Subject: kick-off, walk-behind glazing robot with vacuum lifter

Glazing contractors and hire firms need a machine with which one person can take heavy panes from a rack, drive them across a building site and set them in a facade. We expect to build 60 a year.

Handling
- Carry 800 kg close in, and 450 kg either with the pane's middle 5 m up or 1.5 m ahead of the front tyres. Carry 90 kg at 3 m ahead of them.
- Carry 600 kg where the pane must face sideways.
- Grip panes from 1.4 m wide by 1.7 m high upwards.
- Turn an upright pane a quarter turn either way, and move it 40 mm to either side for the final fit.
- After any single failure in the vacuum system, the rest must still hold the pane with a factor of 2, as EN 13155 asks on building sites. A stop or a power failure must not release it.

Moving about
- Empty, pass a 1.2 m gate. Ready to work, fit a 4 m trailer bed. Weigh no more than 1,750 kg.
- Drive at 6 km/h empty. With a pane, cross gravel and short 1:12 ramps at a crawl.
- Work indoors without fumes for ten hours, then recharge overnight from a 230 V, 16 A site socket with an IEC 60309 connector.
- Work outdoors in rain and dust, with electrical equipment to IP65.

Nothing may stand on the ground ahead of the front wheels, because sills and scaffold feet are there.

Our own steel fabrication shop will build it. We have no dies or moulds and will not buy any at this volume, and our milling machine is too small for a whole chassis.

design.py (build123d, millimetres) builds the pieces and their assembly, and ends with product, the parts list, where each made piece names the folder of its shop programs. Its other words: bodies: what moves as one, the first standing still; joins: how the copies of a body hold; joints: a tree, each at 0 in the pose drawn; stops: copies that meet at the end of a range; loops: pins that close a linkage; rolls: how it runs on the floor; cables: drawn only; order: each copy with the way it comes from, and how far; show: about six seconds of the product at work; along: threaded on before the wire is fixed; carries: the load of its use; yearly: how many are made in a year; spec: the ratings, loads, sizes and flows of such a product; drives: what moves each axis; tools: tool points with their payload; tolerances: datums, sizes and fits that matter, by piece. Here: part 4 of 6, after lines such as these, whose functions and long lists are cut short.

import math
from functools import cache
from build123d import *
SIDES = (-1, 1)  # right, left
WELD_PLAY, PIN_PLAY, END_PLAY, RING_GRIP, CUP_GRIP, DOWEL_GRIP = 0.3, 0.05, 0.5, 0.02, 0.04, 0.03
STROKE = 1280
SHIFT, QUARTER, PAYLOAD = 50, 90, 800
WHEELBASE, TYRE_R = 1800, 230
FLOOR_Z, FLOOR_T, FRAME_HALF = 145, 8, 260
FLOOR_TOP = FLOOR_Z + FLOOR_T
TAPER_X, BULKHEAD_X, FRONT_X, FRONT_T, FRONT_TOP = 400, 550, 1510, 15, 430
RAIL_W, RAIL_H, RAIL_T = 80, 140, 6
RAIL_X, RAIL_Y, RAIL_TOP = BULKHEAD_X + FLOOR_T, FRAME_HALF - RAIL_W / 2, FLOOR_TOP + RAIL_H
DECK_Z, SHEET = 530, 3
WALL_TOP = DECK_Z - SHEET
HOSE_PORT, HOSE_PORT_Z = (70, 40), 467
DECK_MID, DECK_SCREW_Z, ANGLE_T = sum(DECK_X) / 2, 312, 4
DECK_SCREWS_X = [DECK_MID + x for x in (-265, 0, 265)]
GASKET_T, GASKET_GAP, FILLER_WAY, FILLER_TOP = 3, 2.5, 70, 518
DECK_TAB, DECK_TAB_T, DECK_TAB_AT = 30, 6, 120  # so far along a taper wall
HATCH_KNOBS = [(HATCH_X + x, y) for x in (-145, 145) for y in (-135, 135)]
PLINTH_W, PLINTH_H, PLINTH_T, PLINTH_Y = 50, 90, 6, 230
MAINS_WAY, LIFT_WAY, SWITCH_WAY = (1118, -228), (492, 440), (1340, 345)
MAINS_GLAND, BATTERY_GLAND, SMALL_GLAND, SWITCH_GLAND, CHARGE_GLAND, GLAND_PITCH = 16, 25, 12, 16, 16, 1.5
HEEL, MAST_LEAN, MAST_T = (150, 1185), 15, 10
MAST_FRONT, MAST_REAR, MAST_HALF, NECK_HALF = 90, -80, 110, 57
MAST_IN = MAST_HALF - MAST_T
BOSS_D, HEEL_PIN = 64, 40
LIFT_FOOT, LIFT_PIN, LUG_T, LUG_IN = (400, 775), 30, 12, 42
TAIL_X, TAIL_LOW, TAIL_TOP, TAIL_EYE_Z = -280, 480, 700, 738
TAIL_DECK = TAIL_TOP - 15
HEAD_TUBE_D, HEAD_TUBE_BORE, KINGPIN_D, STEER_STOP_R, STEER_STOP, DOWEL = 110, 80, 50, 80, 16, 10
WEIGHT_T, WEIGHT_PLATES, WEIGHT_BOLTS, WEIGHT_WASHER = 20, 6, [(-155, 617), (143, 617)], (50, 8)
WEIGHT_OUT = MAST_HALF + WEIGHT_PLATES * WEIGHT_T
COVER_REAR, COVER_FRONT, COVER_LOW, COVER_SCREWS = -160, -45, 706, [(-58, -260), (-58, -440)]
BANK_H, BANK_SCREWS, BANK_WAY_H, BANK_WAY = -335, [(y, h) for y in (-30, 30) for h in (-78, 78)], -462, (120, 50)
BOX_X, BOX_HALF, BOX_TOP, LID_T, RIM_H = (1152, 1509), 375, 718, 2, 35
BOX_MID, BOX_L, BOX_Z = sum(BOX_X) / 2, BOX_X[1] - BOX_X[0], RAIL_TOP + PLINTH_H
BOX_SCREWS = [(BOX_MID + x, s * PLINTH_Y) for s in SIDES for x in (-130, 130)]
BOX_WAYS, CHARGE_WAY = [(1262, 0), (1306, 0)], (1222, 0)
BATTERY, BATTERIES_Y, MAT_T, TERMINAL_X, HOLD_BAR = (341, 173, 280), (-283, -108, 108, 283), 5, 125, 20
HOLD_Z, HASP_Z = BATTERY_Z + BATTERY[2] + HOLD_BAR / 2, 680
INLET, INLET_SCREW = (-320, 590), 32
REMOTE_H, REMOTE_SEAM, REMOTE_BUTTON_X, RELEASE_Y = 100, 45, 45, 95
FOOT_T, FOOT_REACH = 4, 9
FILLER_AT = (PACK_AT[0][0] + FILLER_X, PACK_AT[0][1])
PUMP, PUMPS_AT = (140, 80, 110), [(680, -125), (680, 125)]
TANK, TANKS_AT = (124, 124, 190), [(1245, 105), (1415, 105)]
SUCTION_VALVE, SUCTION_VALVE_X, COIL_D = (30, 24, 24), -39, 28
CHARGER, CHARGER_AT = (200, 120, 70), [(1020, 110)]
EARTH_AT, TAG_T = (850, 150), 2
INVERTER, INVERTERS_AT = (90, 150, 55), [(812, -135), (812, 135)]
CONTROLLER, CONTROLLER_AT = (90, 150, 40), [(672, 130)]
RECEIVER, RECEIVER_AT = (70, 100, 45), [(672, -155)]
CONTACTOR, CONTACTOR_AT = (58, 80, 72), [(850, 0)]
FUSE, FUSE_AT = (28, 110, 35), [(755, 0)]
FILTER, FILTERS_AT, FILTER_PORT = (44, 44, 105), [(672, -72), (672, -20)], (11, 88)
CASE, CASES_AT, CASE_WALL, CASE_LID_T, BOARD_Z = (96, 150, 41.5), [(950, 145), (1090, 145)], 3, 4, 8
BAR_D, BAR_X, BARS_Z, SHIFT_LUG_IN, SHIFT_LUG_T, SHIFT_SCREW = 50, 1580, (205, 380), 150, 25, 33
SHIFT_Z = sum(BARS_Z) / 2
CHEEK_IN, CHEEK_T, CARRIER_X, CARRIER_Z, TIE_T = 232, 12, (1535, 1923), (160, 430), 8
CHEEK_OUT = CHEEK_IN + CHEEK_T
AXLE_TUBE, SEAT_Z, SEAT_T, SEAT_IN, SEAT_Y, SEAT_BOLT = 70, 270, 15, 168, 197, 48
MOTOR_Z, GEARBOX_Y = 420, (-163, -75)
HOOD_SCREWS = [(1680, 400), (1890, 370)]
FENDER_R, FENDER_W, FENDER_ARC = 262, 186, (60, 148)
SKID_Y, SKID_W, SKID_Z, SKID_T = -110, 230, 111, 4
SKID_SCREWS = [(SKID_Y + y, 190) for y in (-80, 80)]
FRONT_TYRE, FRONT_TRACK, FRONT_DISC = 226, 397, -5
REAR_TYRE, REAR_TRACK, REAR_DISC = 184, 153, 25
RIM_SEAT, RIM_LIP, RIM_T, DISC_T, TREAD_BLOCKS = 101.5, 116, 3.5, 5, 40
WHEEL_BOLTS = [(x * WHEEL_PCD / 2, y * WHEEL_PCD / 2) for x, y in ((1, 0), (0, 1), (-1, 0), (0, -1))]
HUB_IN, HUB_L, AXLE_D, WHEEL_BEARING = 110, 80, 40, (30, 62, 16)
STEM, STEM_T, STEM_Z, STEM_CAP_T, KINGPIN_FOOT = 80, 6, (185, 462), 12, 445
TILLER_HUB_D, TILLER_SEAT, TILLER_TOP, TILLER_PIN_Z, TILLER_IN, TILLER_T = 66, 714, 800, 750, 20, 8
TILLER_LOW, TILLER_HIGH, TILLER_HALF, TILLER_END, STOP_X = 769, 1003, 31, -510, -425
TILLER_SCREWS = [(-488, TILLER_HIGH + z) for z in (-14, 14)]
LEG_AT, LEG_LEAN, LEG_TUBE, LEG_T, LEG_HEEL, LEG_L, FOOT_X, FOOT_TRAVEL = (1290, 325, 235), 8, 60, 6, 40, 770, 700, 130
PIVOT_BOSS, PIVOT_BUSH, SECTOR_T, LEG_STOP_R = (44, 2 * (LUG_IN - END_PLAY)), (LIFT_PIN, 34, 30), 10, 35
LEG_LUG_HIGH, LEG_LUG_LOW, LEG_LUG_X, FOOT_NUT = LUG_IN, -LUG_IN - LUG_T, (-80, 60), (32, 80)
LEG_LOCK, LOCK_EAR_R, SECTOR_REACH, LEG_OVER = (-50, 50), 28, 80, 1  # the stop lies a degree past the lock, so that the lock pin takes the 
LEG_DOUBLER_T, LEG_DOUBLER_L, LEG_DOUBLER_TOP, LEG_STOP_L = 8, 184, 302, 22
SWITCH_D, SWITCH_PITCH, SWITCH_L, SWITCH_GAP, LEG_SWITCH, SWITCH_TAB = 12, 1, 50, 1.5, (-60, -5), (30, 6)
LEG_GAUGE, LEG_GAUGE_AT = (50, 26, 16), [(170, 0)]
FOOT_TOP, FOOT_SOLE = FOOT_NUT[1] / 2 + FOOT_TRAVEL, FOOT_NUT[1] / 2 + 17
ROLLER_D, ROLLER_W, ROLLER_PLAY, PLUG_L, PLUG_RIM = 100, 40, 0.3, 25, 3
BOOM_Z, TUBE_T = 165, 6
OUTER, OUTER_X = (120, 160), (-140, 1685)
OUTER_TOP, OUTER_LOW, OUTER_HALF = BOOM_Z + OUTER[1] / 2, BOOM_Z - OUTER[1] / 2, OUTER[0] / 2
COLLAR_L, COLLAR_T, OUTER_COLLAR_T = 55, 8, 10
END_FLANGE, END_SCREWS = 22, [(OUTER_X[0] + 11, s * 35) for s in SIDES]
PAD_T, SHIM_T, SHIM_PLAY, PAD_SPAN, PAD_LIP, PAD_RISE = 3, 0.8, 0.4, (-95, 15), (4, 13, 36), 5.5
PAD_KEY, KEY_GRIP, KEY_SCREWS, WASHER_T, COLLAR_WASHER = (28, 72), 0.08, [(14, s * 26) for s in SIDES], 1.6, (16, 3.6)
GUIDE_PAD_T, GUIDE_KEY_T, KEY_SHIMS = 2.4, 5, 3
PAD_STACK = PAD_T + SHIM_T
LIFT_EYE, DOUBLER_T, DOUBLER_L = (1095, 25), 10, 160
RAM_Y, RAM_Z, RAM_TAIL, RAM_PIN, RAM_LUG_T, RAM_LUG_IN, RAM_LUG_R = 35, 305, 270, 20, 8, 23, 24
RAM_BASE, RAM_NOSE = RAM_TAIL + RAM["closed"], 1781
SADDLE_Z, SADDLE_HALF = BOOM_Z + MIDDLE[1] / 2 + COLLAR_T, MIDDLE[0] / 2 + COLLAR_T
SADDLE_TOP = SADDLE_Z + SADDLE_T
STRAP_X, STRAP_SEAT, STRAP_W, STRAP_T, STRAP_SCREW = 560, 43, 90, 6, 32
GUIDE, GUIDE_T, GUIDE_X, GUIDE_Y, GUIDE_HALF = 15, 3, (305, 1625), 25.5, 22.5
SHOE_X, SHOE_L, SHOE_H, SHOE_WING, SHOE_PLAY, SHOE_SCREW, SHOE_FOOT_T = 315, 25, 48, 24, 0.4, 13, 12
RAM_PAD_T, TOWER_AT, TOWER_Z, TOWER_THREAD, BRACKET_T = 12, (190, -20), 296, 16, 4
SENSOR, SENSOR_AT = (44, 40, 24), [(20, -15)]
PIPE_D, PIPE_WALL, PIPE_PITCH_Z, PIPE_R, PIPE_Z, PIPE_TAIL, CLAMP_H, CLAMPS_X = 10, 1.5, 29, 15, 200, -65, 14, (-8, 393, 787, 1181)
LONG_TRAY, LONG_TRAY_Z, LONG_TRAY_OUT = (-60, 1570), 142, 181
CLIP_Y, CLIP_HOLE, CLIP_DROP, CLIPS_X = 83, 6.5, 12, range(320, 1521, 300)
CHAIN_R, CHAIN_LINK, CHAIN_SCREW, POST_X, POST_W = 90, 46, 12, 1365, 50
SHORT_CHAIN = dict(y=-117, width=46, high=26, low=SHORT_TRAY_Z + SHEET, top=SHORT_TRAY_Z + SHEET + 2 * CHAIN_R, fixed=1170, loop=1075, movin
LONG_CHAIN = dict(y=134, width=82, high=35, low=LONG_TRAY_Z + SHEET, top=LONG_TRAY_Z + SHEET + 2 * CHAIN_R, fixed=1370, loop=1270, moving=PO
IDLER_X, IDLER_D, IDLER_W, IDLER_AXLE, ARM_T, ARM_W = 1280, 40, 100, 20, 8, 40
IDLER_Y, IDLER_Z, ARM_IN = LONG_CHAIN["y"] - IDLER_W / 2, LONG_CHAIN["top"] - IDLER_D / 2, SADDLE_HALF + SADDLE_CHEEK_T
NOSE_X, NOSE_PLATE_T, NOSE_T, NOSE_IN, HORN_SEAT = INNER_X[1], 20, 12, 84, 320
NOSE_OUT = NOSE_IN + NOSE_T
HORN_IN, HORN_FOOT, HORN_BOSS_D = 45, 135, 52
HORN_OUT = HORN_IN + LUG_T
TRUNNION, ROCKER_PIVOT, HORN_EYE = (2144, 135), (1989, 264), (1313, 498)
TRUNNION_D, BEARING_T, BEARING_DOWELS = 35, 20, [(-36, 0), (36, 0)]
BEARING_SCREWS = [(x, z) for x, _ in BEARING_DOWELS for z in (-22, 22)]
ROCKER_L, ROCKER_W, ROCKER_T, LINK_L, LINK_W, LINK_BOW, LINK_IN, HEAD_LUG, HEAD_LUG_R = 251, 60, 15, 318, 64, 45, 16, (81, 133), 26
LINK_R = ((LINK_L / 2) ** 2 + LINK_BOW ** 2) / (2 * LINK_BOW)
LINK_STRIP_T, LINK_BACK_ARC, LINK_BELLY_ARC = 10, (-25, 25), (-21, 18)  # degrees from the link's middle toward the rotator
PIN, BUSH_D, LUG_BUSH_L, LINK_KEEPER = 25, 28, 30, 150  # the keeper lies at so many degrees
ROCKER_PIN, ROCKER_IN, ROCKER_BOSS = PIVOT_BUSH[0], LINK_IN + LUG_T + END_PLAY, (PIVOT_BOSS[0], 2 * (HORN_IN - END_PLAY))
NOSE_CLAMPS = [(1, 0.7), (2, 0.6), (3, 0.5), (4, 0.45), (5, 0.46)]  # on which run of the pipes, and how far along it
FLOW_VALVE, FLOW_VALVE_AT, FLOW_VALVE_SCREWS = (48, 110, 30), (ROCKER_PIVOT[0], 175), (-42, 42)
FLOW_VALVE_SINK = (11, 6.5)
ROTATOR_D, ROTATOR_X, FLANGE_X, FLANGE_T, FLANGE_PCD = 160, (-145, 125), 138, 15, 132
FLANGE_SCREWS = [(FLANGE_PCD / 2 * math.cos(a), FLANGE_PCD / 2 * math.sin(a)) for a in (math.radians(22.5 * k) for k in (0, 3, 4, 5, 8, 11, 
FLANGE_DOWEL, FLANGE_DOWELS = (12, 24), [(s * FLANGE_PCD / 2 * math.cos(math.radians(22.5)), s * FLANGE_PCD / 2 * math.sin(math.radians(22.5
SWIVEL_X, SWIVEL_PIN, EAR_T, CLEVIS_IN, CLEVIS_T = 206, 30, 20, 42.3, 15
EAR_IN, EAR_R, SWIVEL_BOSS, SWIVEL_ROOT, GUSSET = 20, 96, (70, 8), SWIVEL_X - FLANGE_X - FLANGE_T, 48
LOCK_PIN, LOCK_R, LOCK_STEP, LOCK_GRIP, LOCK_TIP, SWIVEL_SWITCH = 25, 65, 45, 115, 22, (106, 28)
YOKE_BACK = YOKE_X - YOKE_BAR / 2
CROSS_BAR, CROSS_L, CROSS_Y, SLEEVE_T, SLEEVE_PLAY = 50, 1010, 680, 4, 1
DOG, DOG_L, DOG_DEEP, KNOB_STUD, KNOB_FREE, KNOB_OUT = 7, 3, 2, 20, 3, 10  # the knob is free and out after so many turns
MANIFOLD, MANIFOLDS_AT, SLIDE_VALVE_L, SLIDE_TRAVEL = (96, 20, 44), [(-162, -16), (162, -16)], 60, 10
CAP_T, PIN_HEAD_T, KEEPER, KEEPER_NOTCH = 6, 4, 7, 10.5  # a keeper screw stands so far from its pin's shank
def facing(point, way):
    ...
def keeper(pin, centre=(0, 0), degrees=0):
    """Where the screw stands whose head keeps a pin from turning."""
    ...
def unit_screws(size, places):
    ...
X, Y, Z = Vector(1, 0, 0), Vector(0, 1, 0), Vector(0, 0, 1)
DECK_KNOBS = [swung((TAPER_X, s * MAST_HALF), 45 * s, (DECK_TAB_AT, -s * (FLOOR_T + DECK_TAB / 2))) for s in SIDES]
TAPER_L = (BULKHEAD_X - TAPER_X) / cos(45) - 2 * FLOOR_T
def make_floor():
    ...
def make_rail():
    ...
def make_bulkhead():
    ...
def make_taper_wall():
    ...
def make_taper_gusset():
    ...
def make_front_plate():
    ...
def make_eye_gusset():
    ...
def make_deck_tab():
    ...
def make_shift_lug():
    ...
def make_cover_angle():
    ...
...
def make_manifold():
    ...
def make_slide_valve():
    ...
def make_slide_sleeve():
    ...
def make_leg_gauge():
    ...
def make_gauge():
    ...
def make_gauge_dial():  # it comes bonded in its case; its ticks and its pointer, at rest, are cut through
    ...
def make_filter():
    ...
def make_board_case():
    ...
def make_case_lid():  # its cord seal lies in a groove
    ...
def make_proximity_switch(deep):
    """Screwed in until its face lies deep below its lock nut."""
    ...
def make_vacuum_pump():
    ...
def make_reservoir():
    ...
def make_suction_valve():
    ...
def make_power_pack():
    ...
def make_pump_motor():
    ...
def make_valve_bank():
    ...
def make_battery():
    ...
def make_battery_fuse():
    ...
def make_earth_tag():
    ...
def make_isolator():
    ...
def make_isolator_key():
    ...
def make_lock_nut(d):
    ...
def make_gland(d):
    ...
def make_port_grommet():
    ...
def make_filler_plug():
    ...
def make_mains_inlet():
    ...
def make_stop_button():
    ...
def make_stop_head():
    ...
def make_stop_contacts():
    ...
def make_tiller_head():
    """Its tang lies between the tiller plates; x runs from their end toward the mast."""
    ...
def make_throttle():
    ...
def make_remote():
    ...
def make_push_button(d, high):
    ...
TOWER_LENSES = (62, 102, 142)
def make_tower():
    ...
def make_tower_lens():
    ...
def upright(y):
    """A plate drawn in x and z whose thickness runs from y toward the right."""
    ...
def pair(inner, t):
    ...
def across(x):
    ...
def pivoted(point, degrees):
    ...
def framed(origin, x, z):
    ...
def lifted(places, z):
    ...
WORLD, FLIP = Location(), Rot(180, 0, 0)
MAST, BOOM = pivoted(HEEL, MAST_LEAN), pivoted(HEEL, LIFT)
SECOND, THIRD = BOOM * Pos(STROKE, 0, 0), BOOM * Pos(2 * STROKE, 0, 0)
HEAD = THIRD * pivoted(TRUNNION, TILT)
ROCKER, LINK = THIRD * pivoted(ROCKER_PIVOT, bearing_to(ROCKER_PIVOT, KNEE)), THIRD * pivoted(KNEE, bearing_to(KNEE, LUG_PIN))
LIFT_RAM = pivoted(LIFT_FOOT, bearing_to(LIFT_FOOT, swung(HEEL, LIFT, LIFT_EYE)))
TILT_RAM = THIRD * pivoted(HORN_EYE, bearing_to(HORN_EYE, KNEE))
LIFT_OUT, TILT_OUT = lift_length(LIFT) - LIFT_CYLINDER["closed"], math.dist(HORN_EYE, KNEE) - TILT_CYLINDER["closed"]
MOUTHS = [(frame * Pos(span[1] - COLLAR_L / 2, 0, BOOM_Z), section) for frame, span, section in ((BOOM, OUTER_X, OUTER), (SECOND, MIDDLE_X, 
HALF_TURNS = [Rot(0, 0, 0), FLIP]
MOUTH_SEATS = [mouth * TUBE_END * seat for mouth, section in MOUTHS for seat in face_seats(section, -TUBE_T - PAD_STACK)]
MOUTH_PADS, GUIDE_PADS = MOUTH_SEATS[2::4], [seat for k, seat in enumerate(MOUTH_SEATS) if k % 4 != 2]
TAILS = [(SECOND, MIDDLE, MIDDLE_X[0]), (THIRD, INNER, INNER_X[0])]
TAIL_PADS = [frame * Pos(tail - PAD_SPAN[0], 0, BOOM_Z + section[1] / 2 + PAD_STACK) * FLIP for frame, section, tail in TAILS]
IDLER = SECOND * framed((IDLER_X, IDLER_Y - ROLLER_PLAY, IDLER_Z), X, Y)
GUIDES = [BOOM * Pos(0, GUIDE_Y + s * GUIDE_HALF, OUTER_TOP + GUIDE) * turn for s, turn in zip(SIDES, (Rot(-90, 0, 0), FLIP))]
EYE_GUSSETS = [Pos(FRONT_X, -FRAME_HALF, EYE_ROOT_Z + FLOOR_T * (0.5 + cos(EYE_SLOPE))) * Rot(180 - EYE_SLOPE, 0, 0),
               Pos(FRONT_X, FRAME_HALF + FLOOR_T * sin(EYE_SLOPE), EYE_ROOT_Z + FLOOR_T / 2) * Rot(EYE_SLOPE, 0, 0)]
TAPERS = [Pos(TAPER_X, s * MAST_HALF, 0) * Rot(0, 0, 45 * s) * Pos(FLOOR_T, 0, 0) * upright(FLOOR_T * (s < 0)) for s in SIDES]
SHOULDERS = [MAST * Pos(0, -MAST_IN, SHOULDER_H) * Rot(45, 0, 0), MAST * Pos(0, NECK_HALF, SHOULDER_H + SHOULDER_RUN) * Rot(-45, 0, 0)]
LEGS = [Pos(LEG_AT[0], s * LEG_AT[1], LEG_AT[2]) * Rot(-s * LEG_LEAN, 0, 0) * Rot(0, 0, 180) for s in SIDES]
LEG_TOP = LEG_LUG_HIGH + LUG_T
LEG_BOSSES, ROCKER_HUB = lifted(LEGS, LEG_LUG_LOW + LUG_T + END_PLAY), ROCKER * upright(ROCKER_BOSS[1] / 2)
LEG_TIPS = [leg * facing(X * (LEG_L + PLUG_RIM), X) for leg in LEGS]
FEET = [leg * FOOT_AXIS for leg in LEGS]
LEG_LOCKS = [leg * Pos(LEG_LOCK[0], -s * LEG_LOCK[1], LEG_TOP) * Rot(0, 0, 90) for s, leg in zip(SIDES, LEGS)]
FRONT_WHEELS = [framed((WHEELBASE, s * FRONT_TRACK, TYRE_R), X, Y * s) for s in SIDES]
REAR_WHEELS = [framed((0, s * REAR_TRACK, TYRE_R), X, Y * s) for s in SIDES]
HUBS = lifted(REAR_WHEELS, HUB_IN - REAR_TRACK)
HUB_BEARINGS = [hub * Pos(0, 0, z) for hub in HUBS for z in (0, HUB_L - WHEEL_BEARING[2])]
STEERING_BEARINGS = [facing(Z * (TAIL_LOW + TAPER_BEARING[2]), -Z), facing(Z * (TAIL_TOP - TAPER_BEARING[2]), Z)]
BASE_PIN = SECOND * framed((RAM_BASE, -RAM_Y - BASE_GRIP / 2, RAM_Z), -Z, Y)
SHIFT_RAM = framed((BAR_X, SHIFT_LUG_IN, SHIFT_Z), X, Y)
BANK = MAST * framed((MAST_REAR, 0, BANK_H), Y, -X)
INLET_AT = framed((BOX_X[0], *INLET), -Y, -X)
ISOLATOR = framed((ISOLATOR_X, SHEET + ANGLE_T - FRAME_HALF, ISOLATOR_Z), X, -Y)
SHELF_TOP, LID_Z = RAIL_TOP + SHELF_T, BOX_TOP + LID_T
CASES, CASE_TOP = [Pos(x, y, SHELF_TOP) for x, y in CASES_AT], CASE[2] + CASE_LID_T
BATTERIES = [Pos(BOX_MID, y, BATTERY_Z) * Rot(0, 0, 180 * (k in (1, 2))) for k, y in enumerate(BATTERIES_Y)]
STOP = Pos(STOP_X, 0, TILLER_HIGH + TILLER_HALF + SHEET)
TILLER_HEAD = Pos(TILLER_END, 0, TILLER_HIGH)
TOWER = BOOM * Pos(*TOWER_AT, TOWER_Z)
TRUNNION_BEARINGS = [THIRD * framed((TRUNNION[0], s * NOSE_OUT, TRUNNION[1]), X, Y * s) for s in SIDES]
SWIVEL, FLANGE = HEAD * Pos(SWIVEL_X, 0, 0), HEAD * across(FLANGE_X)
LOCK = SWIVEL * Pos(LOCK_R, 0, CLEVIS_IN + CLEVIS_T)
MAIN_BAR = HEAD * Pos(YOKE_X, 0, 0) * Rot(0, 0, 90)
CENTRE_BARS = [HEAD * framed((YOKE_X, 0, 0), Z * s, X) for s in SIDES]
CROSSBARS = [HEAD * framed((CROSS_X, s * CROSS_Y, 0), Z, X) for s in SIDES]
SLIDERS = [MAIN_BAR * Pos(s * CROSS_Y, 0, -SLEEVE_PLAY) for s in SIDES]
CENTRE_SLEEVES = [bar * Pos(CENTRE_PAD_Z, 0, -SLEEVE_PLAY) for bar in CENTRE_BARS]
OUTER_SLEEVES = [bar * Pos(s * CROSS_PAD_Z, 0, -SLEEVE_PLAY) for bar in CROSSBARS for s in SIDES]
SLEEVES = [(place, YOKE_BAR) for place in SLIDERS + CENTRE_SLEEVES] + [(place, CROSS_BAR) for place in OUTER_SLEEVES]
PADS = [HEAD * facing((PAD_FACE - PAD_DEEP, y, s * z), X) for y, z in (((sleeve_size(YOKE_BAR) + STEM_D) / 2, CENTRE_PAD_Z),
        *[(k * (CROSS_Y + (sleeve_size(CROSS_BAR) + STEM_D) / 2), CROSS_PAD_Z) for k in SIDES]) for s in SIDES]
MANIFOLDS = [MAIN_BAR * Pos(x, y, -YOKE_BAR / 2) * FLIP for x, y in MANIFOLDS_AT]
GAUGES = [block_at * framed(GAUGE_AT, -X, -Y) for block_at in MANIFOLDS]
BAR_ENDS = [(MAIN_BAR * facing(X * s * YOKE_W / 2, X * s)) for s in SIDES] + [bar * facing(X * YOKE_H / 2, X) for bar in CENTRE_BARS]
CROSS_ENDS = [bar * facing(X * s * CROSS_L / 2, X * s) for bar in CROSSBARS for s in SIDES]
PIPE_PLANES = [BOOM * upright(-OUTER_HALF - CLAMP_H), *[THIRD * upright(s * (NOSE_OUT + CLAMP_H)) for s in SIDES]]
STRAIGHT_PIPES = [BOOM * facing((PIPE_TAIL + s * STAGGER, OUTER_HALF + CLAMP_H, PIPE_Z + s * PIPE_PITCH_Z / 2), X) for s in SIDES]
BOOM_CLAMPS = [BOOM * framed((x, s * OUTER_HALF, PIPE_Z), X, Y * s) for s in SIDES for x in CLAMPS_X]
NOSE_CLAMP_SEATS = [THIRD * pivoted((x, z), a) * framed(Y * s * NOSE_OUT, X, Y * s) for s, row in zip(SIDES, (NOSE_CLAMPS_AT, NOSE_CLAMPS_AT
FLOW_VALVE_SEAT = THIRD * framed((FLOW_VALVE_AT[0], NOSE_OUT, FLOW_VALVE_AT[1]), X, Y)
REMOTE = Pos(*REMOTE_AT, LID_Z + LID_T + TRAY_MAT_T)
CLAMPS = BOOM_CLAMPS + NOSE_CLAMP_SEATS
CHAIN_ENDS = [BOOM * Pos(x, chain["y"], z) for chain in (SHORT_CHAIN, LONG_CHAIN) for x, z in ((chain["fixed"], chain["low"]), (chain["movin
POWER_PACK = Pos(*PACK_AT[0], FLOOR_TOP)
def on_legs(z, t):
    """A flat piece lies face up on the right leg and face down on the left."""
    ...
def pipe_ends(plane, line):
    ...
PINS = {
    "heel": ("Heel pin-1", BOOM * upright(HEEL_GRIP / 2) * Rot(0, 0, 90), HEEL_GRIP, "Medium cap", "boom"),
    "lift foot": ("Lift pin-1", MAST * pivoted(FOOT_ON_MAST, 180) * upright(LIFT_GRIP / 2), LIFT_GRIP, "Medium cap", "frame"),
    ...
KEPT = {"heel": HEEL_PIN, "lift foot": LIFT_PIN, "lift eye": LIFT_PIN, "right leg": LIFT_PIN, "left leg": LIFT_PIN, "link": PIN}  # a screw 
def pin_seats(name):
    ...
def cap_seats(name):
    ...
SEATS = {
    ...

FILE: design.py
    "Switch gland": [facing((SWITCH_WAY[0], s * (PLINTH_Y + PLINTH_W / 2), SWITCH_WAY[1]), Y * s) for s in SIDES],
    "Bank screw": [BANK * Pos(x, y, FOOT_T) for x, y in BANK_SCREWS],

    "Cover screw, thread lock": [MAST * facing((a, s * (MAST_HALF + SHEET), h), Y * s) for s in SIDES for a, h in COVER_SCREWS],
    "Deck screw, thread lock": [facing((x, s * FRAME_HALF, DECK_SCREW_Z), Y * s) for s in SIDES for x in DECK_SCREWS_X],
    "Deck nut": [facing((x, s * (FRAME_HALF - SHEET - ANGLE_T), DECK_SCREW_Z), Y * -s) for s in SIDES for x in DECK_SCREWS_X],
    "Lid nut": [facing((BOX_MID + s * (BOX_L / 2 - SHEET), 0, HASP_Z), X * -s) for s in SIDES],
    "Inlet nut": [INLET_AT * Pos(s * INLET_SCREW, 0, -SHEET) * FLIP for s in SIDES],
    "Tray nut": [end * Pos(0, s * CHAIN_SCREW, -SHEET) * FLIP for end in CHAIN_ENDS[::2] for s in SIDES],
    "Hatch nut": [facing((x, y, WALL_TOP), -Z) for x, y in HATCH_KNOBS],
    "Hatch knob": [Pos(x, y, DECK_Z + GASKET_GAP + SHEET) for x, y in HATCH_KNOBS],
    "Deck knob": [Pos(x, y, DECK_Z) for x, y in DECK_KNOBS],
    "Port grommet": [wall * Pos(TAPER_L / 2, HOSE_PORT_Z) for wall in TAPERS],
    "Earth tag": [Pos(*EARTH_AT, FLOOR_TOP)],
    "Earth screw": [Pos(*EARTH_AT, FLOOR_TOP + TAG_T)],
    "Mains gland": [Pos(*MAINS_WAY, DECK_Z)],
    "Mains gland nut": [Pos(*MAINS_WAY, WALL_TOP) * FLIP],
    "Battery gland": [Pos(x, y, BOX_Z + SHEET) for x, y in BOX_WAYS],
    "Battery gland nut": [Pos(x, y, BOX_Z) * FLIP for x, y in BOX_WAYS],
    "Charge gland": [Pos(*CHARGE_WAY, BOX_Z + SHEET)],
    "Charge gland nut": [Pos(*CHARGE_WAY, BOX_Z) * FLIP],
    "Box screw": [Pos(x, y, BOX_Z + SHEET) for x, y in BOX_SCREWS],
    "Hold-down screw": [facing((BOX_MID, s * BOX_HALF, HOLD_Z), Y * s) for s in SIDES],
    "Lid knob": [facing((BOX_MID + s * (BOX_L / 2 + END_PLAY + LID_T), 0, HASP_Z), X * s) for s in SIDES],
    "Inlet screw": [INLET_AT * Pos(s * INLET_SCREW, 0, FOOT_T) for s in SIDES],
    "Weight washer": [facing((x, s * WEIGHT_OUT, z), Y * s) for s in SIDES for x, z in WEIGHT_BOLTS],
    "Heel bush": [BOOM * facing(Y * s * (NECK_HALF + END_PLAY), Y * s) for s in SIDES],
    "Shift bush": [facing((BAR_X, s * SHIFT_LUG_IN, z), Y * s) for s in SIDES for z in BARS_Z],
    "Shift screw, thread lock": [SHIFT_RAM * facing((s * SHIFT_SCREW, 0, -15), -Z) for s in SIDES],
    "Shift rod bolt, thread lock": [facing((BAR_X, CHEEK_OUT, SHIFT_Z), Y)],
    "Axle bolt, thread lock": [Pos(WHEELBASE + k * SEAT_BOLT, s * SEAT_Y, SEAT_Z + SEAT_T) for s in SIDES for k in SIDES],
    "Hood spacer": [facing((x, s * CHEEK_OUT, z), Y * s) for s in SIDES for x, z in HOOD_SCREWS],
    "Hood screw": [facing((x, s * FRAME_HALF, z), Y * s) for s in SIDES for x, z in HOOD_SCREWS],
    "Skid screw": [facing((CARRIER_X[1] + SKID_T, y, z), X) for y, z in SKID_SCREWS],
    "Wheel bolt": [wheel * Pos(x, y, disc + DISC_T) for wheels, disc in ((FRONT_WHEELS, FRONT_DISC), (REAR_WHEELS, REAR_DISC)) for wheel in wheels for x, y in WHEEL_BOLTS],
    "Tiller screw": [facing((x, s * (TILLER_IN + TILLER_T), z), Y * s) for s in SIDES for x, z in TILLER_SCREWS],
    "Pivot bush": [boss * place for boss in LEG_BOSSES for place in (Pos(0, 0, PIVOT_BUSH[2]) * FLIP, Pos(0, 0, PIVOT_BOSS[1] - PIVOT_BUSH[2]))],
    "Rocker bush": [ROCKER_HUB * place for place in (Pos(0, 0, PIVOT_BUSH[2]) * FLIP, Pos(0, 0, ROCKER_BOSS[1] - PIVOT_BUSH[2]))],
    "Lug bush": [HEAD * pivoted(HEAD_LUG, 0) * upright(LUG_BUSH_L / 2)],
    "Keeper screw": [PINS[key][1] * Pos(*keeper(d)) * FLIP for key, d in KEPT.items()],
    "Base pin screw, thread lock": [BASE_PIN * Pos(*keeper(RAM_PIN), -PIN_HEAD_T) * FLIP],
    "Leg switch": [leg * Pos(LEG_SWITCH[0], -s * LEG_SWITCH[1], LEG_TOP) for s, leg in zip(SIDES, LEGS)],
    "Lock switch": [leg * framed((LEG_LOCK[0], -s * (LEG_LOCK[1] - LOCK_PIN / 2 - SWITCH_GAP - LUG_T), LEG_LUG_LOW - SWITCH_TAB[0] / 2), X, Y * s) for s, leg in zip(SIDES, LEGS)],
    "Leg gauge": [leg * Pos(*LEG_GAUGE_AT[0], -LEG_TUBE / 2) * FLIP for leg in LEGS],
    "Gauge screw": [leg * Pos(x, y, -LEG_TUBE / 2 - FOOT_T) * FLIP for leg in LEGS for x, y in unit_screws(LEG_GAUGE, LEG_GAUGE_AT)],
    "Swivel switch": [SWIVEL * Pos(*SWIVEL_SWITCH, -CLEVIS_IN - CLEVIS_T) * FLIP],
    "Pressure transducer": [LIFT_RAM * facing(port, Y) for port in GAUGE_PORTS],
    "Leg stop": [leg * Pos(0, s * LEG_STOP_R, LEG_TOP - LEG_STOP_L) for s, leg in zip(SIDES, LEGS)],
    "Collar washer": [seat * Pos(x, y, PAD_STACK + TUBE_T + OUTER_COLLAR_T) for seat in MOUTH_SEATS[:4] for x, y in KEY_SCREWS],
    "Pad washer": [seat * Pos(x, y, PAD_STACK + TUBE_T + COLLAR_T) for seat in MOUTH_SEATS[4:-1] for x, y in KEY_SCREWS],
    "Saddle screw, thread lock": [SECOND * Pos(x, y, SADDLE_TOP) for x, y in SADDLE_SCREWS],
    "Pad key": lifted(MOUTH_PADS, PAD_STACK),
    "Guide key": lifted(GUIDE_PADS, GUIDE_PAD_T),
    "Key shim": [seat * Pos(0, 0, GUIDE_PAD_T + GUIDE_KEY_T + k * SHIM_T) for seat in GUIDE_PADS for k in range(KEY_SHIMS)],
    "Wear screw": [frame * Pos(0, 0, BOOM_Z) * seat * Pos(0, 0, PAD_STACK) * FLIP for frame, section, tail in TAILS for seat in wear_seats(section, tail)],
    "Wide shim": lifted([MOUTH_PADS[0], TAIL_PADS[0]], PAD_T),
    "Narrow shim": lifted([MOUTH_PADS[1], TAIL_PADS[1]], PAD_T),
    "End screw": [BOOM * facing((x, y, BOOM_Z + s * (OUTER[1] / 2 + SHEET)), Z * s) for s in SIDES for x, y in END_SCREWS],
    "Shoe screw": [SECOND * Pos(x, y, RAM_Z + SHOE_SEAT + SHOE_FOOT_T) for x, y in SHOE_SCREWS],
    "Strap screw": [SECOND * Pos(STRAP_X + x, y, STRAP_Z + STRAP_T) for x, y in STRAP_SCREWS],
    "Loom clip": [BOOM * Pos(x, CLIP_Y, LONG_TRAY_Z) for x in CLIPS_X],
    "Chain screw": [end * Pos(0, s * CHAIN_SCREW, 3) for end in CHAIN_ENDS for s in SIDES],
    "Sensor screw": [BOOM * Pos(x, y, OUTER_TOP + FOOT_T) for x, y in unit_screws(SENSOR, SENSOR_AT)],  # their tips stay inside the wall, on which the tail pad runs
    "Clamp post": lifted([seat for k, seat in enumerate(NOSE_CLAMP_SEATS) if k % len(NOSE_CLAMPS) < 2], HORN_OUT - NOSE_OUT),
    "Pipe clamp base": CLAMPS,
    "Pipe clamp top": [seat * Pos(0, 0, 2 * CLAMP_H) * FLIP for seat in CLAMPS],
    "Clamp washer": lifted(BOOM_CLAMPS, 2 * CLAMP_H),  # keeps the screw's tip out of the tube
    "Nose clamp screw": lifted(NOSE_CLAMP_SEATS, 2 * CLAMP_H),
    "Pipe union": [end for line in BOOM_PIPES for end in pipe_ends(PIPE_PLANES[0], line)] + [pipe * end for pipe in STRAIGHT_PIPES for end in (FLIP, Pos(0, 0, STRAIGHT_PIPE[1] - PIPE_TAIL))]
    + [end for plane, lines in zip(PIPE_PLANES[1:], (NOSE_PIPES, VALVE_PIPES)) for line in lines for end in pipe_ends(plane, line)],
    "Valve screw": [FLOW_VALVE_SEAT * Pos(0, y, FLOW_VALVE[2] - FLOW_VALVE_SINK[1]) for y in FLOW_VALVE_SCREWS],
    "Slide valve": lifted(MANIFOLDS, MANIFOLD[2]),
    "Bearing screw, thread lock": [bearing * Pos(x, y, BEARING_T) for bearing in TRUNNION_BEARINGS for x, y in BEARING_SCREWS],
    "Bearing dowel": [bearing * Pos(x, y, 1 - NOSE_T) for bearing in TRUNNION_BEARINGS for x, y in BEARING_DOWELS],
    "Flange dowel": [FLANGE * Pos(x, y, -FLANGE_DOWEL[1] / 2) for x, y in FLANGE_DOWELS],
    "Link bush": [LINK * facing(Y * s * LINK_IN, Y * s) for s in SIDES],
    "Flange screw, thread lock": [FLANGE * Pos(x, y, FLANGE_T) for x, y in FLANGE_SCREWS],
    "Swivel bush": [SWIVEL * facing(Z * s * CLEVIS_IN, Z * -s) for s in SIDES],
    "Manifold screw": [block_at * Pos(x, y, FOOT_T) for block_at in MANIFOLDS for x, y in unit_screws(MANIFOLD, [(0, 0)])],
    "Weld nut": [place * Pos(0, 0, -sleeve_size(bar) / 2) * FLIP for place, bar in SLEEVES],
    "Clamp knob": [place * Pos(0, 0, SLEEVE_PLAY - bar / 2 + DOG_DEEP - DOG_L - KNOB_STUD) * FLIP for place, bar in SLEEVES],
    "Stop screw": [bar * stop for bars, stops in (([MAIN_BAR], MAIN_STOPS), (CENTRE_BARS, CENTRE_STOPS), (CROSSBARS, CROSS_STOPS)) for bar in bars for stop in stops],
    "Bar plug": BAR_ENDS,
    "Crossbar plug": CROSS_ENDS,
    "Vacuum fitting": [pad * Pos(0, 0, -(LONG_STEM if k < 2 else SHORT_STEM)) * FLIP for k, pad in enumerate(PADS)],
}
for name, under, rise in (("Weight bolt", "Weight washer", WEIGHT_WASHER[1]), ("Collar screw, thread lock", "Collar washer", COLLAR_WASHER[1]), ("Pad screw, thread lock", "Pad washer", WASHER_T), ("Boom clamp screw", "Clamp washer", WASHER_T)):
    SEATS[name] = lifted(SEATS[under], rise)

if __name__ == "__main__":
    assembly = Compound(children=[
        Pos(0, 0, FLOOR_Z) * make_floor(),  # Floor-1
        *[Pos(0, s * RAIL_Y, FLOOR_TOP + RAIL_H / 2) * make_rail() for s in SIDES],  # Rail
        across(BULKHEAD_X) * make_bulkhead(),  # Bulkhead-1
        *[place * make_taper_wall() for place in TAPERS],  # Taper wall
        Pos(BULKHEAD_X, -MAST_HALF, RAIL_TOP) * FLIP * make_taper_gusset(),  # Taper gusset-1
        Pos(BULKHEAD_X, MAST_HALF, RAIL_TOP - FLOOR_T) * make_taper_gusset(),  # Taper gusset-2
        across(FRONT_X) * make_front_plate(),  # Front plate-1
        *[place * make_eye_gusset() for place in EYE_GUSSETS],  # Eye gusset
        *[Pos(x, y, WALL_TOP - DECK_TAB_T) * Rot(0, 0, 45) * make_deck_tab() for x, y in DECK_KNOBS],  # Deck tab
        *[place * make_shift_lug() for place in pair(SHIFT_LUG_IN, SHIFT_LUG_T)],  # Shift lug
        *[Pos(DECK_MID, s * (FRAME_HALF - SHEET), RAIL_TOP) * Rot(0, 0, 180 * (s < 0)) * make_cover_angle() for s in SIDES],  # Cover angle
        *[Pos(0, s * PLINTH_Y, RAIL_TOP + PLINTH_H / 2) * make_plinth() for s in SIDES],  # Plinth
        *[place * make_mast_side() for place in pair(MAST_IN, MAST_T)],  # Mast side
        MAST * across(MAST_FRONT - MAST_T) * make_mast_front(),  # Mast front-1
        MAST * across(MAST_REAR) * make_mast_rear(),  # Mast rear-1
        *[MAST * place * make_mast_neck() for place in pair(NECK_HALF - MAST_T, MAST_T)],  # Mast neck
        MAST * make_mast_cap(),  # Mast cap-1
        *[place * make_mast_shoulder() for place in SHOULDERS],  # Mast shoulder
        MAST * upright(NECK_HALF + END_PLAY) * make_mast_boss(),  # Mast boss-1
        MAST * Pos(0, 0, FOOT_ON_MAST[1] - MAST_T) * make_mast_rib(),  # Mast rib-1
        *[MAST * place * make_mast_lug() for place in pair(LUG_IN, LUG_T)],  # Mast lug
        Pos(0, 0, TAIL_LOW) * make_tail_floor(),  # Tail floor-1
        Pos(0, 0, TAIL_DECK) * make_tail_deck(),  # Tail deck-1
        across(TAIL_X - MAST_T) * make_tail_end(),  # Tail end-1
        Pos(0, 0, TAIL_LOW) * make_head_tube(),  # Head tube-1
        *[facing((x, 0, z), Y) * make_weight_boss() for x, z in WEIGHT_BOLTS],  # Weight boss
        *[pair(MAST_HALF + k * WEIGHT_T, WEIGHT_T)[side] * make_counterweight() for side in (0, 1) for k in range(WEIGHT_PLATES)],  # Counterweight
        *[place * make_weight_washer() for place in SEATS["Weight washer"]],  # Weight washer
        *[place * make_leg_doubler() for place in pair(FRAME_HALF, LEG_DOUBLER_T)],  # Leg doubler
        *[place * make_lower_leg_lug() for place in on_legs(LEG_LUG_LOW, LUG_T)],  # Lower leg lug
        *[place * make_upper_leg_lug() for place in on_legs(LEG_LUG_HIGH, LUG_T)],  # Upper leg lug
        *[place * make_switch_tab() for place in SEATS["Lock switch"]],  # Switch tab
        WORLD * make_deck_cover(),  # Deck cover-1
        Pos(0, 0, DECK_Z + GASKET_GAP) * make_hatch(),  # Hatch-1
        Pos(0, 0, DECK_Z) * make_hatch_gasket(),  # Hatch gasket-1
        Pos(0, 0, RAIL_TOP) * make_shelf(),  # Shelf-1
        MAST * make_valve_cover(),  # Valve cover-1
        WORLD * make_box_tub(),  # Box tub-1
        across(BOX_X[1] - SHEET) * make_box_front(),  # Box front-1
        *[place * make_box_end() for place in pair(BOX_HALF - SHEET, SHEET)],  # Box end
        Pos(BOX_MID, 0, LID_Z) * FLIP * make_box_lid(),  # Box lid-1
        Pos(BOX_MID, 0, LID_Z) * make_lid_tray(),  # Lid tray-1
        Pos(BOX_MID, 0, LID_Z + LID_T) * make_tray_mat(),  # Tray mat-1
        Pos(0, 0, BOX_Z + SHEET) * make_battery_mat(),  # Battery mat-1
        Pos(BOX_MID, 0, HOLD_Z) * make_hold_down(),  # Hold-down-1
        *[place * make_vacuum_board() for place in lifted(CASES, BOARD_Z)],  # Vacuum board
        *[place * make_carrier_cheek() for place in pair(CHEEK_IN, CHEEK_T)],  # Carrier cheek
        across(CARRIER_X[1] - TIE_T) * make_carrier_tie(),  # Carrier tie-1
        *[Pos(WHEELBASE, 0, SEAT_Z) * Rot(0, 0, 180 * (s < 0)) * make_axle_seat() for s in SIDES],  # Axle seat
        *[place * make_hood_spacer() for place in SEATS["Hood spacer"]],  # Hood spacer
        *[facing((BAR_X, 0, z), Y) * make_guide_bar() for z in BARS_Z],  # Guide bar
        WORLD * make_skid(),  # Skid-1
        WORLD * make_hood_skin(),  # Hood skin-1
        *[place * make_hood_side() for place in pair(FRAME_HALF - SHEET, SHEET)],  # Hood side
        *[place * Pos(WHEELBASE, TYRE_R) * Rot(0, 0, FENDER_ARC[0]) * make_fender() for place in pair(FRAME_HALF, FENDER_W)],  # Fender
        framed((0, 0, 0), Z, Y) * make_axle_stem(),  # Axle stem-1
        Pos(0, 0, STEM_Z[1]) * make_stem_cap(),  # Stem cap-1
        WORLD * make_kingpin(),  # Kingpin-1
        Pos(0, 0, STEM_Z[1] + STEM_CAP_T) * make_kingpin_washer(),  # Kingpin washer-1
        facing(Z * TYRE_R, Y) * make_rear_axle(),  # Rear axle-1
        *[place * make_rear_hub() for place in HUBS],  # Rear hub
        *[place * make_hub_spacer() for place in lifted(HUBS, WHEEL_BEARING[2])],  # Hub spacer
        Pos(0, 0, TILLER_SEAT) * make_tiller_hub(),  # Tiller hub-1
        *[place * make_tiller_plate() for place in pair(TILLER_IN, TILLER_T)],  # Tiller plate
        Pos(0, 0, TILLER_HIGH + TILLER_HALF) * make_tiller_shelf(),  # Tiller shelf-1
        *[place * make_leg_tube() for place in LEGS],  # Leg tube
        *[place * make_pivot_boss() for place in LEG_BOSSES],  # Pivot boss
        *[place * make_leg_sector() for z in (LEG_TUBE / 2, -LEG_TUBE / 2 - SECTOR_T) for place in on_legs(z, SECTOR_T)],  # Leg sector
        *[place * make_foot_nut() for place in lifted(FEET, -FOOT_NUT[1] / 2)],  # Foot nut
        *[place * make_roller_axle() for place in LEG_TIPS],  # Roller axle
        *[tip * Pos(0, 0, ROLLER_PLAY + k * (ROLLER_W + ROLLER_PLAY)) * make_leg_roller() for tip in LEG_TIPS for k in (0, 1)],  # Leg roller
        PINS["heel"][1] * make_heel_pin(),  # Heel pin-1
        *[place * make_lift_pin() for place in pin_seats("Lift pin")],  # Lift pin
        *[place * make_telescope_pin() for place in pin_seats("Telescope pin")],  # Telescope pin
        BASE_PIN * make_base_pin(),  # Base pin-1
        PINS["horn"][1] * make_horn_pin(),  # Horn pin-1
        PINS["rocker"][1] * make_rocker_pin(),  # Rocker pin-1
        PINS["knee"][1] * make_short_pin(),  # Short pin-1
        PINS["link"][1] * make_link_pin(),  # Link pin-1
        PINS["swivel"][1] * make_swivel_pin(),  # Swivel pin-1
        *[place * make_small_cap() for place in cap_seats("Small cap")],  # Small cap
        *[place * make_medium_cap() for place in cap_seats("Medium cap")],  # Medium cap
        *[place * make_large_cap() for place in cap_seats("Large cap")],  # Large cap
        BOOM * Pos(0, 0, BOOM_Z) * make_outer_tube(),  # Outer tube-1
        SECOND * Pos(0, 0, BOOM_Z) * make_middle_tube(),  # Middle tube-1
        THIRD * Pos(0, 0, BOOM_Z) * make_inner_tube(),  # Inner tube-1
        *[MOUTHS[0][0] * turn * make_outer_collar() for turn in HALF_TURNS],  # Outer collar
        *[MOUTHS[1][0] * turn * make_middle_collar() for turn in HALF_TURNS],  # Middle collar
        *[place * make_collar_washer() for place in SEATS["Collar washer"]],  # Collar washer
        MOUTH_PADS[0] * make_wide_pad(),  # Wide pad-1
        MOUTH_PADS[1] * make_narrow_pad(),  # Narrow pad-1
        TAIL_PADS[0] * make_wide_tail_pad(),  # Wide tail pad-1
        TAIL_PADS[1] * make_narrow_tail_pad(),  # Narrow tail pad-1
        *[place * make_wide_shim() for place in SEATS["Wide shim"]],  # Wide shim
        *[place * make_narrow_shim() for place in SEATS["Narrow shim"]],  # Narrow shim
        *[place * make_pad_key() for place in SEATS["Pad key"]],  # Pad key
        *[place * make_guide_pad() for place in GUIDE_PADS],  # Guide pad
        *[place * make_guide_key() for place in SEATS["Guide key"]],  # Guide key
        *[place * make_key_shim() for place in SEATS["Key shim"]],  # Key shim
        *[place * make_wear_screw() for place in SEATS["Wear screw"]],  # Wear screw
        *[place * make_guide_angle() for place in GUIDES],  # Guide angle

        SECOND * Pos(0, GUIDE_Y, OUTER_TOP) * across(SHOE_X) * make_guide_shoe(),  # Guide shoe-1
        BOOM * make_boom_end(),  # Boom end-1
        *[BOOM * place * make_boom_cheek() for place in pair(OUTER_HALF, LUG_T)],  # Boom cheek
        BOOM * Pos(LIFT_EYE[0], 0, OUTER_LOW - DOUBLER_T) * make_boom_doubler(),  # Boom doubler-1
        *[BOOM * pivoted(LIFT_EYE, 0) * place * make_boom_lug() for place in pair(LUG_IN, LUG_T)],  # Boom lug
        BOOM * Pos(0, 0, OUTER_TOP) * make_ram_pad(),  # Ram pad-1
        *[BOOM * Pos(RAM_TAIL, -RAM_Y, RAM_Z) * place * make_tail_lug() for place in pair(RAM_LUG_IN, RAM_LUG_T)],  # Tail lug
        SECOND * Pos(RAM_BASE, -RAM_Y, RAM_Z) * upright(-RAM_LUG_IN) * make_collar_cheek(),  # Collar cheek-1
        SECOND * Pos(RAM_BASE, -RAM_Y, RAM_Z) * upright(BASE_GRIP / 2) * make_collar_lug(),  # Collar lug-1
        SECOND * Pos(0, 0, SADDLE_Z) * make_collar_saddle(),  # Collar saddle-1
        SECOND * Pos(RAM_BASE, 0, 0) * upright(ARM_IN) * make_saddle_cheek(),  # Saddle cheek-1
        SECOND * upright(ARM_IN + ARM_T) * make_idler_arm(),  # Idler arm-1
        IDLER * make_idler_axle(),  # Idler axle-1
        IDLER * Pos(0, 0, ROLLER_PLAY) * make_chain_idler(),  # Chain idler-1
        *[THIRD * Pos(0, RAM_Y, 0) * pivoted((RAM_NOSE, RAM_Z), 90) * place * make_nose_lug() for place in pair(RAM_LUG_IN, RAM_LUG_T)],  # Nose lug
        BOOM * make_tower_bracket(),  # Tower bracket-1
        BOOM * make_short_tray(),  # Short tray-1
        BOOM * make_long_tray(),  # Long tray-1
        SECOND * Pos(STRAP_X, 0, 0) * make_chain_strap(),  # Chain strap-1
        PIPE_PLANES[0] * make_lower_boom_pipe(),  # Lower boom pipe-1
        PIPE_PLANES[0] * make_upper_boom_pipe(),  # Upper boom pipe-1
        *[place * make_straight_pipe() for place in STRAIGHT_PIPES],  # Straight pipe
        PIPE_PLANES[1] * make_lower_nose_pipe(),  # Lower nose pipe-1
        PIPE_PLANES[1] * make_upper_nose_pipe(),  # Upper nose pipe-1
        PIPE_PLANES[2] * make_lower_valve_pipe(),  # Lower valve pipe-1
        PIPE_PLANES[2] * make_upper_valve_pipe(),  # Upper valve pipe-1
        THIRD * across(NOSE_X) * make_nose_plate(),  # Nose plate-1
        *[THIRD * place * make_nose_cheek() for place in pair(NOSE_IN, NOSE_T)],  # Nose cheek
        *[THIRD * place * make_horn() for place in pair(HORN_IN, LUG_T)],  # Horn
        *[THIRD * pivoted(ROCKER_PIVOT, 0) * place * make_horn_boss() for place in pair(HORN_OUT, NOSE_IN - HORN_OUT)],  # Horn boss
        *[place * make_clamp_post() for place in SEATS["Clamp post"]],  # Clamp post
        THIRD * Pos(POST_X, 0, 0) * make_chain_post(),  # Chain post-1
        *[place * make_trunnion_bearing() for place in TRUNNION_BEARINGS],  # Trunnion bearing
        *[ROCKER * place * make_rocker_plate() for place in pair(ROCKER_IN, ROCKER_T)],  # Rocker plate
        ROCKER_HUB * make_rocker_boss(),  # Rocker boss-1
        *[LINK * place * make_link_plate() for place in pair(LINK_IN, LUG_T)],  # Link plate
        LINK * pivoted((LINK_L / 2, LINK_BOW - LINK_R), QUARTER - LINK_BACK_ARC[1]) * upright(LINK_IN) * make_link_back(),  # Link back-1
        LINK * pivoted((LINK_L / 2, LINK_BOW - LINK_R), QUARTER - LINK_BELLY_ARC[1]) * upright(LINK_IN) * make_link_belly(),  # Link belly-1
        FLANGE * make_swivel_flange(),  # Swivel flange-1
        *[SWIVEL * Pos(0, 0, z) * make_swivel_ear() for z in (-EAR_IN - EAR_T, EAR_IN)],  # Swivel ear
        SWIVEL * Pos(0, 0, -EAR_IN) * make_swivel_boss(),  # Swivel boss-1
        *[SWIVEL * Pos(0, 0, z) * make_clevis_plate() for z in (-CLEVIS_IN - CLEVIS_T, CLEVIS_IN)],  # Clevis plate
        *[HEAD * turn * Pos(YOKE_BACK, 0, CLEVIS_IN + CLEVIS_T) * upright(4) * make_yoke_gusset() for turn in HALF_TURNS[::-1]],  # Yoke gusset
        MAIN_BAR * make_main_bar(),  # Main bar-1
        *[place * make_centre_bar() for place in CENTRE_BARS],  # Centre bar
        *[place * make_crossbar() for place in CROSSBARS],  # Crossbar
        *[place * make_crossbar_slider() for place in SLIDERS],  # Crossbar slider
        *[place * make_centre_sleeve() for place in CENTRE_SLEEVES],  # Centre sleeve
        *[place * make_outer_sleeve() for place in OUTER_SLEEVES],  # Outer sleeve
        *[place * make_long_stem() for place in PADS[:2]],  # Long stem
        *[place * make_short_stem() for place in PADS[2:]],  # Short stem
        *[place * make_tyre(FRONT_TYRE) for place in FRONT_WHEELS],  # Front tyre
        *[place * make_rim(FRONT_TYRE, FRONT_DISC) for place in FRONT_WHEELS],  # Front rim
        *[place * make_tyre(REAR_TYRE) for place in REAR_WHEELS],  # Rear tyre
        *[place * make_rim(REAR_TYRE, REAR_DISC) for place in REAR_WHEELS],  # Rear rim
        Pos(WHEELBASE, 0, TYRE_R) * make_transaxle(),  # Transaxle-1
        Pos(WHEELBASE, 0, MOTOR_Z) * make_traction_motor(),  # Traction motor-1
        Pos(WHEELBASE, 0, MOTOR_Z) * make_traction_brake(),  # Traction brake-1
        *[place * make_half_shaft() for place in lifted(FRONT_WHEELS, FRONT_DISC)],  # Half shaft
        SHIFT_RAM * make_shift_barrel(),  # Shift barrel-1
        SHIFT_RAM * make_shift_rod(),  # Shift rod-1
        LIFT_RAM * make_lift_barrel(),  # Lift barrel-1
        LIFT_RAM * Pos(LIFT_OUT, 0, 0) * make_lift_rod(),  # Lift rod-1
        *[place * make_transducer() for place in SEATS["Pressure transducer"]],  # Pressure transducer
        SECOND * Pos(0, 0, RAM_Z) * make_telescope_barrel(),  # Telescope barrel-1
        *[SECOND * Pos(0, 0, RAM_Z) * place * Pos(STROKE, 0, 0) * make_telescope_rod() for place in BARRELS],  # Telescope rod
        TILT_RAM * make_tilt_barrel(),  # Tilt barrel-1
        TILT_RAM * Pos(TILT_OUT, 0, 0) * make_tilt_rod(),  # Tilt rod-1
        HEAD * make_rotator_housing(),  # Rotator housing-1
        FLANGE * make_rotator_shaft(),  # Rotator shaft-1
        FLOW_VALVE_SEAT * make_flow_valve(),  # Flow valve-1
        *[place * make_lock_pin() for place in (LOCK, *LEG_LOCKS)],  # Ball lock pin
        *[place * make_pad_plate() for place in PADS],  # Suction pad plate
        *[place * make_pad_rubber() for place in PADS],  # Suction pad
        *[place * make_manifold() for place in MANIFOLDS],  # Vacuum manifold
        *[place * make_slide_valve() for place in SEATS["Slide valve"]],  # Slide valve
        *[place * make_slide_sleeve() for place in lifted(SEATS["Slide valve"], 6)],  # Slide valve sleeve
        *[place * make_gauge() for place in GAUGES],  # Vacuum gauge
        *[place * make_gauge_dial() for place in GAUGES],  # Vacuum gauge dial
        *[place * make_chain_end(SHORT_CHAIN) for place in CHAIN_ENDS[:2]],  # Short energy chain end
        *[place * make_chain_end(LONG_CHAIN) for place in CHAIN_ENDS[2:]],  # Long energy chain end
        POWER_PACK * make_power_pack(),  # Power pack-1
        POWER_PACK * make_pump_motor(),  # Pump motor-1
        BANK * make_valve_bank(),  # Valve bank-1
        *[Pos(*p, FLOOR_TOP) * make_vacuum_pump() for p in PUMPS_AT],  # Vacuum pump
        *[Pos(*p, FLOOR_TOP) * make_reservoir() for p in TANKS_AT],  # Vacuum reservoir
        *[Pos(x + SUCTION_VALVE_X, y, FLOOR_TOP + TANK[2]) * make_suction_valve() for x, y in TANKS_AT],  # Suction valve
        *[Pos(*p, SHELF_TOP) * make_filter() for p in FILTERS_AT],  # Vacuum filter
        *[place * make_board_case() for place in CASES],  # Board case
        *[place * make_case_lid() for place in lifted(CASES, CASE[2])],  # Case lid
        Pos(*CHARGER_AT[0], FLOOR_TOP) * make_charger(),  # Charger-1
        *[Pos(*p, SHELF_TOP) * make_inverter() for p in INVERTERS_AT],  # Inverter
        Pos(*CONTROLLER_AT[0], SHELF_TOP) * make_controller(),  # Controller-1
        Pos(*RECEIVER_AT[0], SHELF_TOP) * make_receiver(),  # Radio receiver-1
        Pos(*CONTACTOR_AT[0], SHELF_TOP) * make_contactor(),  # Contactor-1
        Pos(*FUSE_AT[0], SHELF_TOP) * make_fuse(),  # Main fuse-1
        *[place * make_battery() for place in BATTERIES],  # Battery
        BATTERIES[2] * Pos(TERMINAL_X, 0, BATTERY[2] + PLUG_H) * make_battery_fuse(),  # Battery fuse-1
        BATTERIES[1] * Pos(TERMINAL_X, 0, BATTERY[2] + PLUG_H) * make_battery_fuse(),  # Charge fuse-1
        ISOLATOR * make_isolator(),  # Isolator-1
        ISOLATOR * Pos(0, 0, ANGLE_T) * make_lock_nut(22),  # Isolator nut-1
        ISOLATOR * make_isolator_key(),  # Isolator key-1
        *[place * make_gland(MAINS_GLAND) for place in SEATS["Mains gland"]],  # Mains gland
        *[place * make_lock_nut(MAINS_GLAND) for place in SEATS["Mains gland nut"]],  # Mains gland nut
        *[place * make_gland(BATTERY_GLAND) for place in SEATS["Battery gland"]],  # Battery gland
        *[place * make_lock_nut(BATTERY_GLAND) for place in SEATS["Battery gland nut"]],  # Battery gland nut
        *[place * make_gland(SMALL_GLAND) for place in SEATS["Case gland"]],  # Case gland
        *[place * make_gland(SWITCH_GLAND) for place in SEATS["Switch gland"]],  # Switch gland
        *[place * make_gland(CHARGE_GLAND) for place in SEATS["Charge gland"]],  # Charge gland
        *[place * make_lock_nut(CHARGE_GLAND) for place in SEATS["Charge gland nut"]],  # Charge gland nut
        Pos(*FILLER_AT, DECK_Z) * make_filler_plug(),  # Filler plug-1
        *[place * make_loom_clip() for place in SEATS["Loom clip"]],  # Loom clip
        *[place * make_port_grommet() for place in SEATS["Port grommet"]],  # Port grommet
        *[place * make_earth_tag() for place in SEATS["Earth tag"]],  # Earth tag
        *[place * make_cap_screw(8, 10) for place in SEATS["Earth screw"]],  # Earth screw
        INLET_AT * make_mains_inlet(),  # Mains inlet-1
        REMOTE * make_remote(),  # Radio remote-1
        REMOTE * facing((0, -135, 68), -Y) * make_push_button(30, 15),  # Remote stop-1
        REMOTE * Pos(REMOTE_BUTTON_X, 0, REMOTE_H) * make_push_button(20, 9),  # Suction button-1
        *[REMOTE * Pos(REMOTE_BUTTON_X, s * RELEASE_Y, REMOTE_H) * make_push_button(20, 9) for s in SIDES],  # Release button
        TILLER_HEAD * make_tiller_head(),  # Tiller head-1
        TILLER_HEAD * make_throttle(),  # Throttle-1
        STOP * make_stop_button(),  # Emergency stop body-1
        STOP * make_stop_head(),  # Emergency stop head-1
        STOP * make_stop_contacts(),  # Emergency stop contacts-1
        TOWER * make_tower(),  # Signal tower-1
        TOWER * Pos(0, 0, -BRACKET_T) * FLIP * make_lock_nut(TOWER_THREAD),  # Tower nut-1
        *[TOWER * Pos(0, 0, z) * make_tower_lens() for z in TOWER_LENSES],  # Tower lens
        BOOM * Pos(*SENSOR_AT[0], OUTER_TOP) * make_angle_sensor(),  # Boom angle sensor-1
        *[place * make_proximity_switch(LUG_T) for place in SEATS["Leg switch"]],  # Leg switch
        *[place * make_proximity_switch(LUG_T) for place in SEATS["Lock switch"]],  # Lock switch
        *[place * make_leg_gauge() for place in SEATS["Leg gauge"]],  # Leg gauge
        *[place * make_proximity_switch(CLEVIS_T) for place in SEATS["Swivel switch"]],  # Swivel switch
        *[place * make_bearing_cup() for place in STEERING_BEARINGS],  # Steering bearing cup
        *[place * make_bearing_cone() for place in STEERING_BEARINGS],  # Steering bearing cone
        Pos(0, 0, TAIL_TOP) * make_kingpin_nut(),  # Kingpin nut-1
        *[place * make_ball_bearing_outer() for place in HUB_BEARINGS],  # Wheel bearing outer ring
        *[place * make_ball_bearing_inner() for place in HUB_BEARINGS],  # Wheel bearing inner ring
        *[place * make_foot_spindle() for place in FEET],  # Foot spindle
        *[place * make_star_knob(63, 12, -20) for place in lifted(FEET, FOOT_TOP)],  # Foot knob
        *[place * make_flanged_bush(HEEL_PIN, 53, 26) for place in SEATS["Heel bush"]],  # Heel bush
        *[place * make_flanged_bush(SWIVEL_PIN, 42, 16) for place in SEATS["Swivel bush"]],  # Swivel bush
        *[place * make_ring(BAR_D, BAR_D + 5, SHIFT_LUG_T) for place in SEATS["Shift bush"]],  # Shift bush
        *[place * make_ring(*PIVOT_BUSH) for place in SEATS["Pivot bush"]],  # Pivot bush
        *[place * make_ring(*PIVOT_BUSH) for place in SEATS["Rocker bush"]],  # Rocker bush
        *[place * make_ring(PIN, BUSH_D, LUG_BUSH_L) for place in SEATS["Lug bush"]],  # Lug bush
        *[place * make_ring(PIN, BUSH_D, LUG_T) for place in SEATS["Link bush"]],  # Link bush
        *[place * make_ring(TRUNNION_D, TRUNNION_D + 4, BEARING_T) for place in TRUNNION_BEARINGS],  # Trunnion bush
        Pos(-STEER_STOP_R, 0, STEM_Z[1]) * make_dowel(STEER_STOP, 28),  # Steering stop-1
        framed((0, SPRING_PIN_L / 2, TILLER_PIN_Z), Z, Y) * make_spring_pin_pin(),  # Tiller pin-1
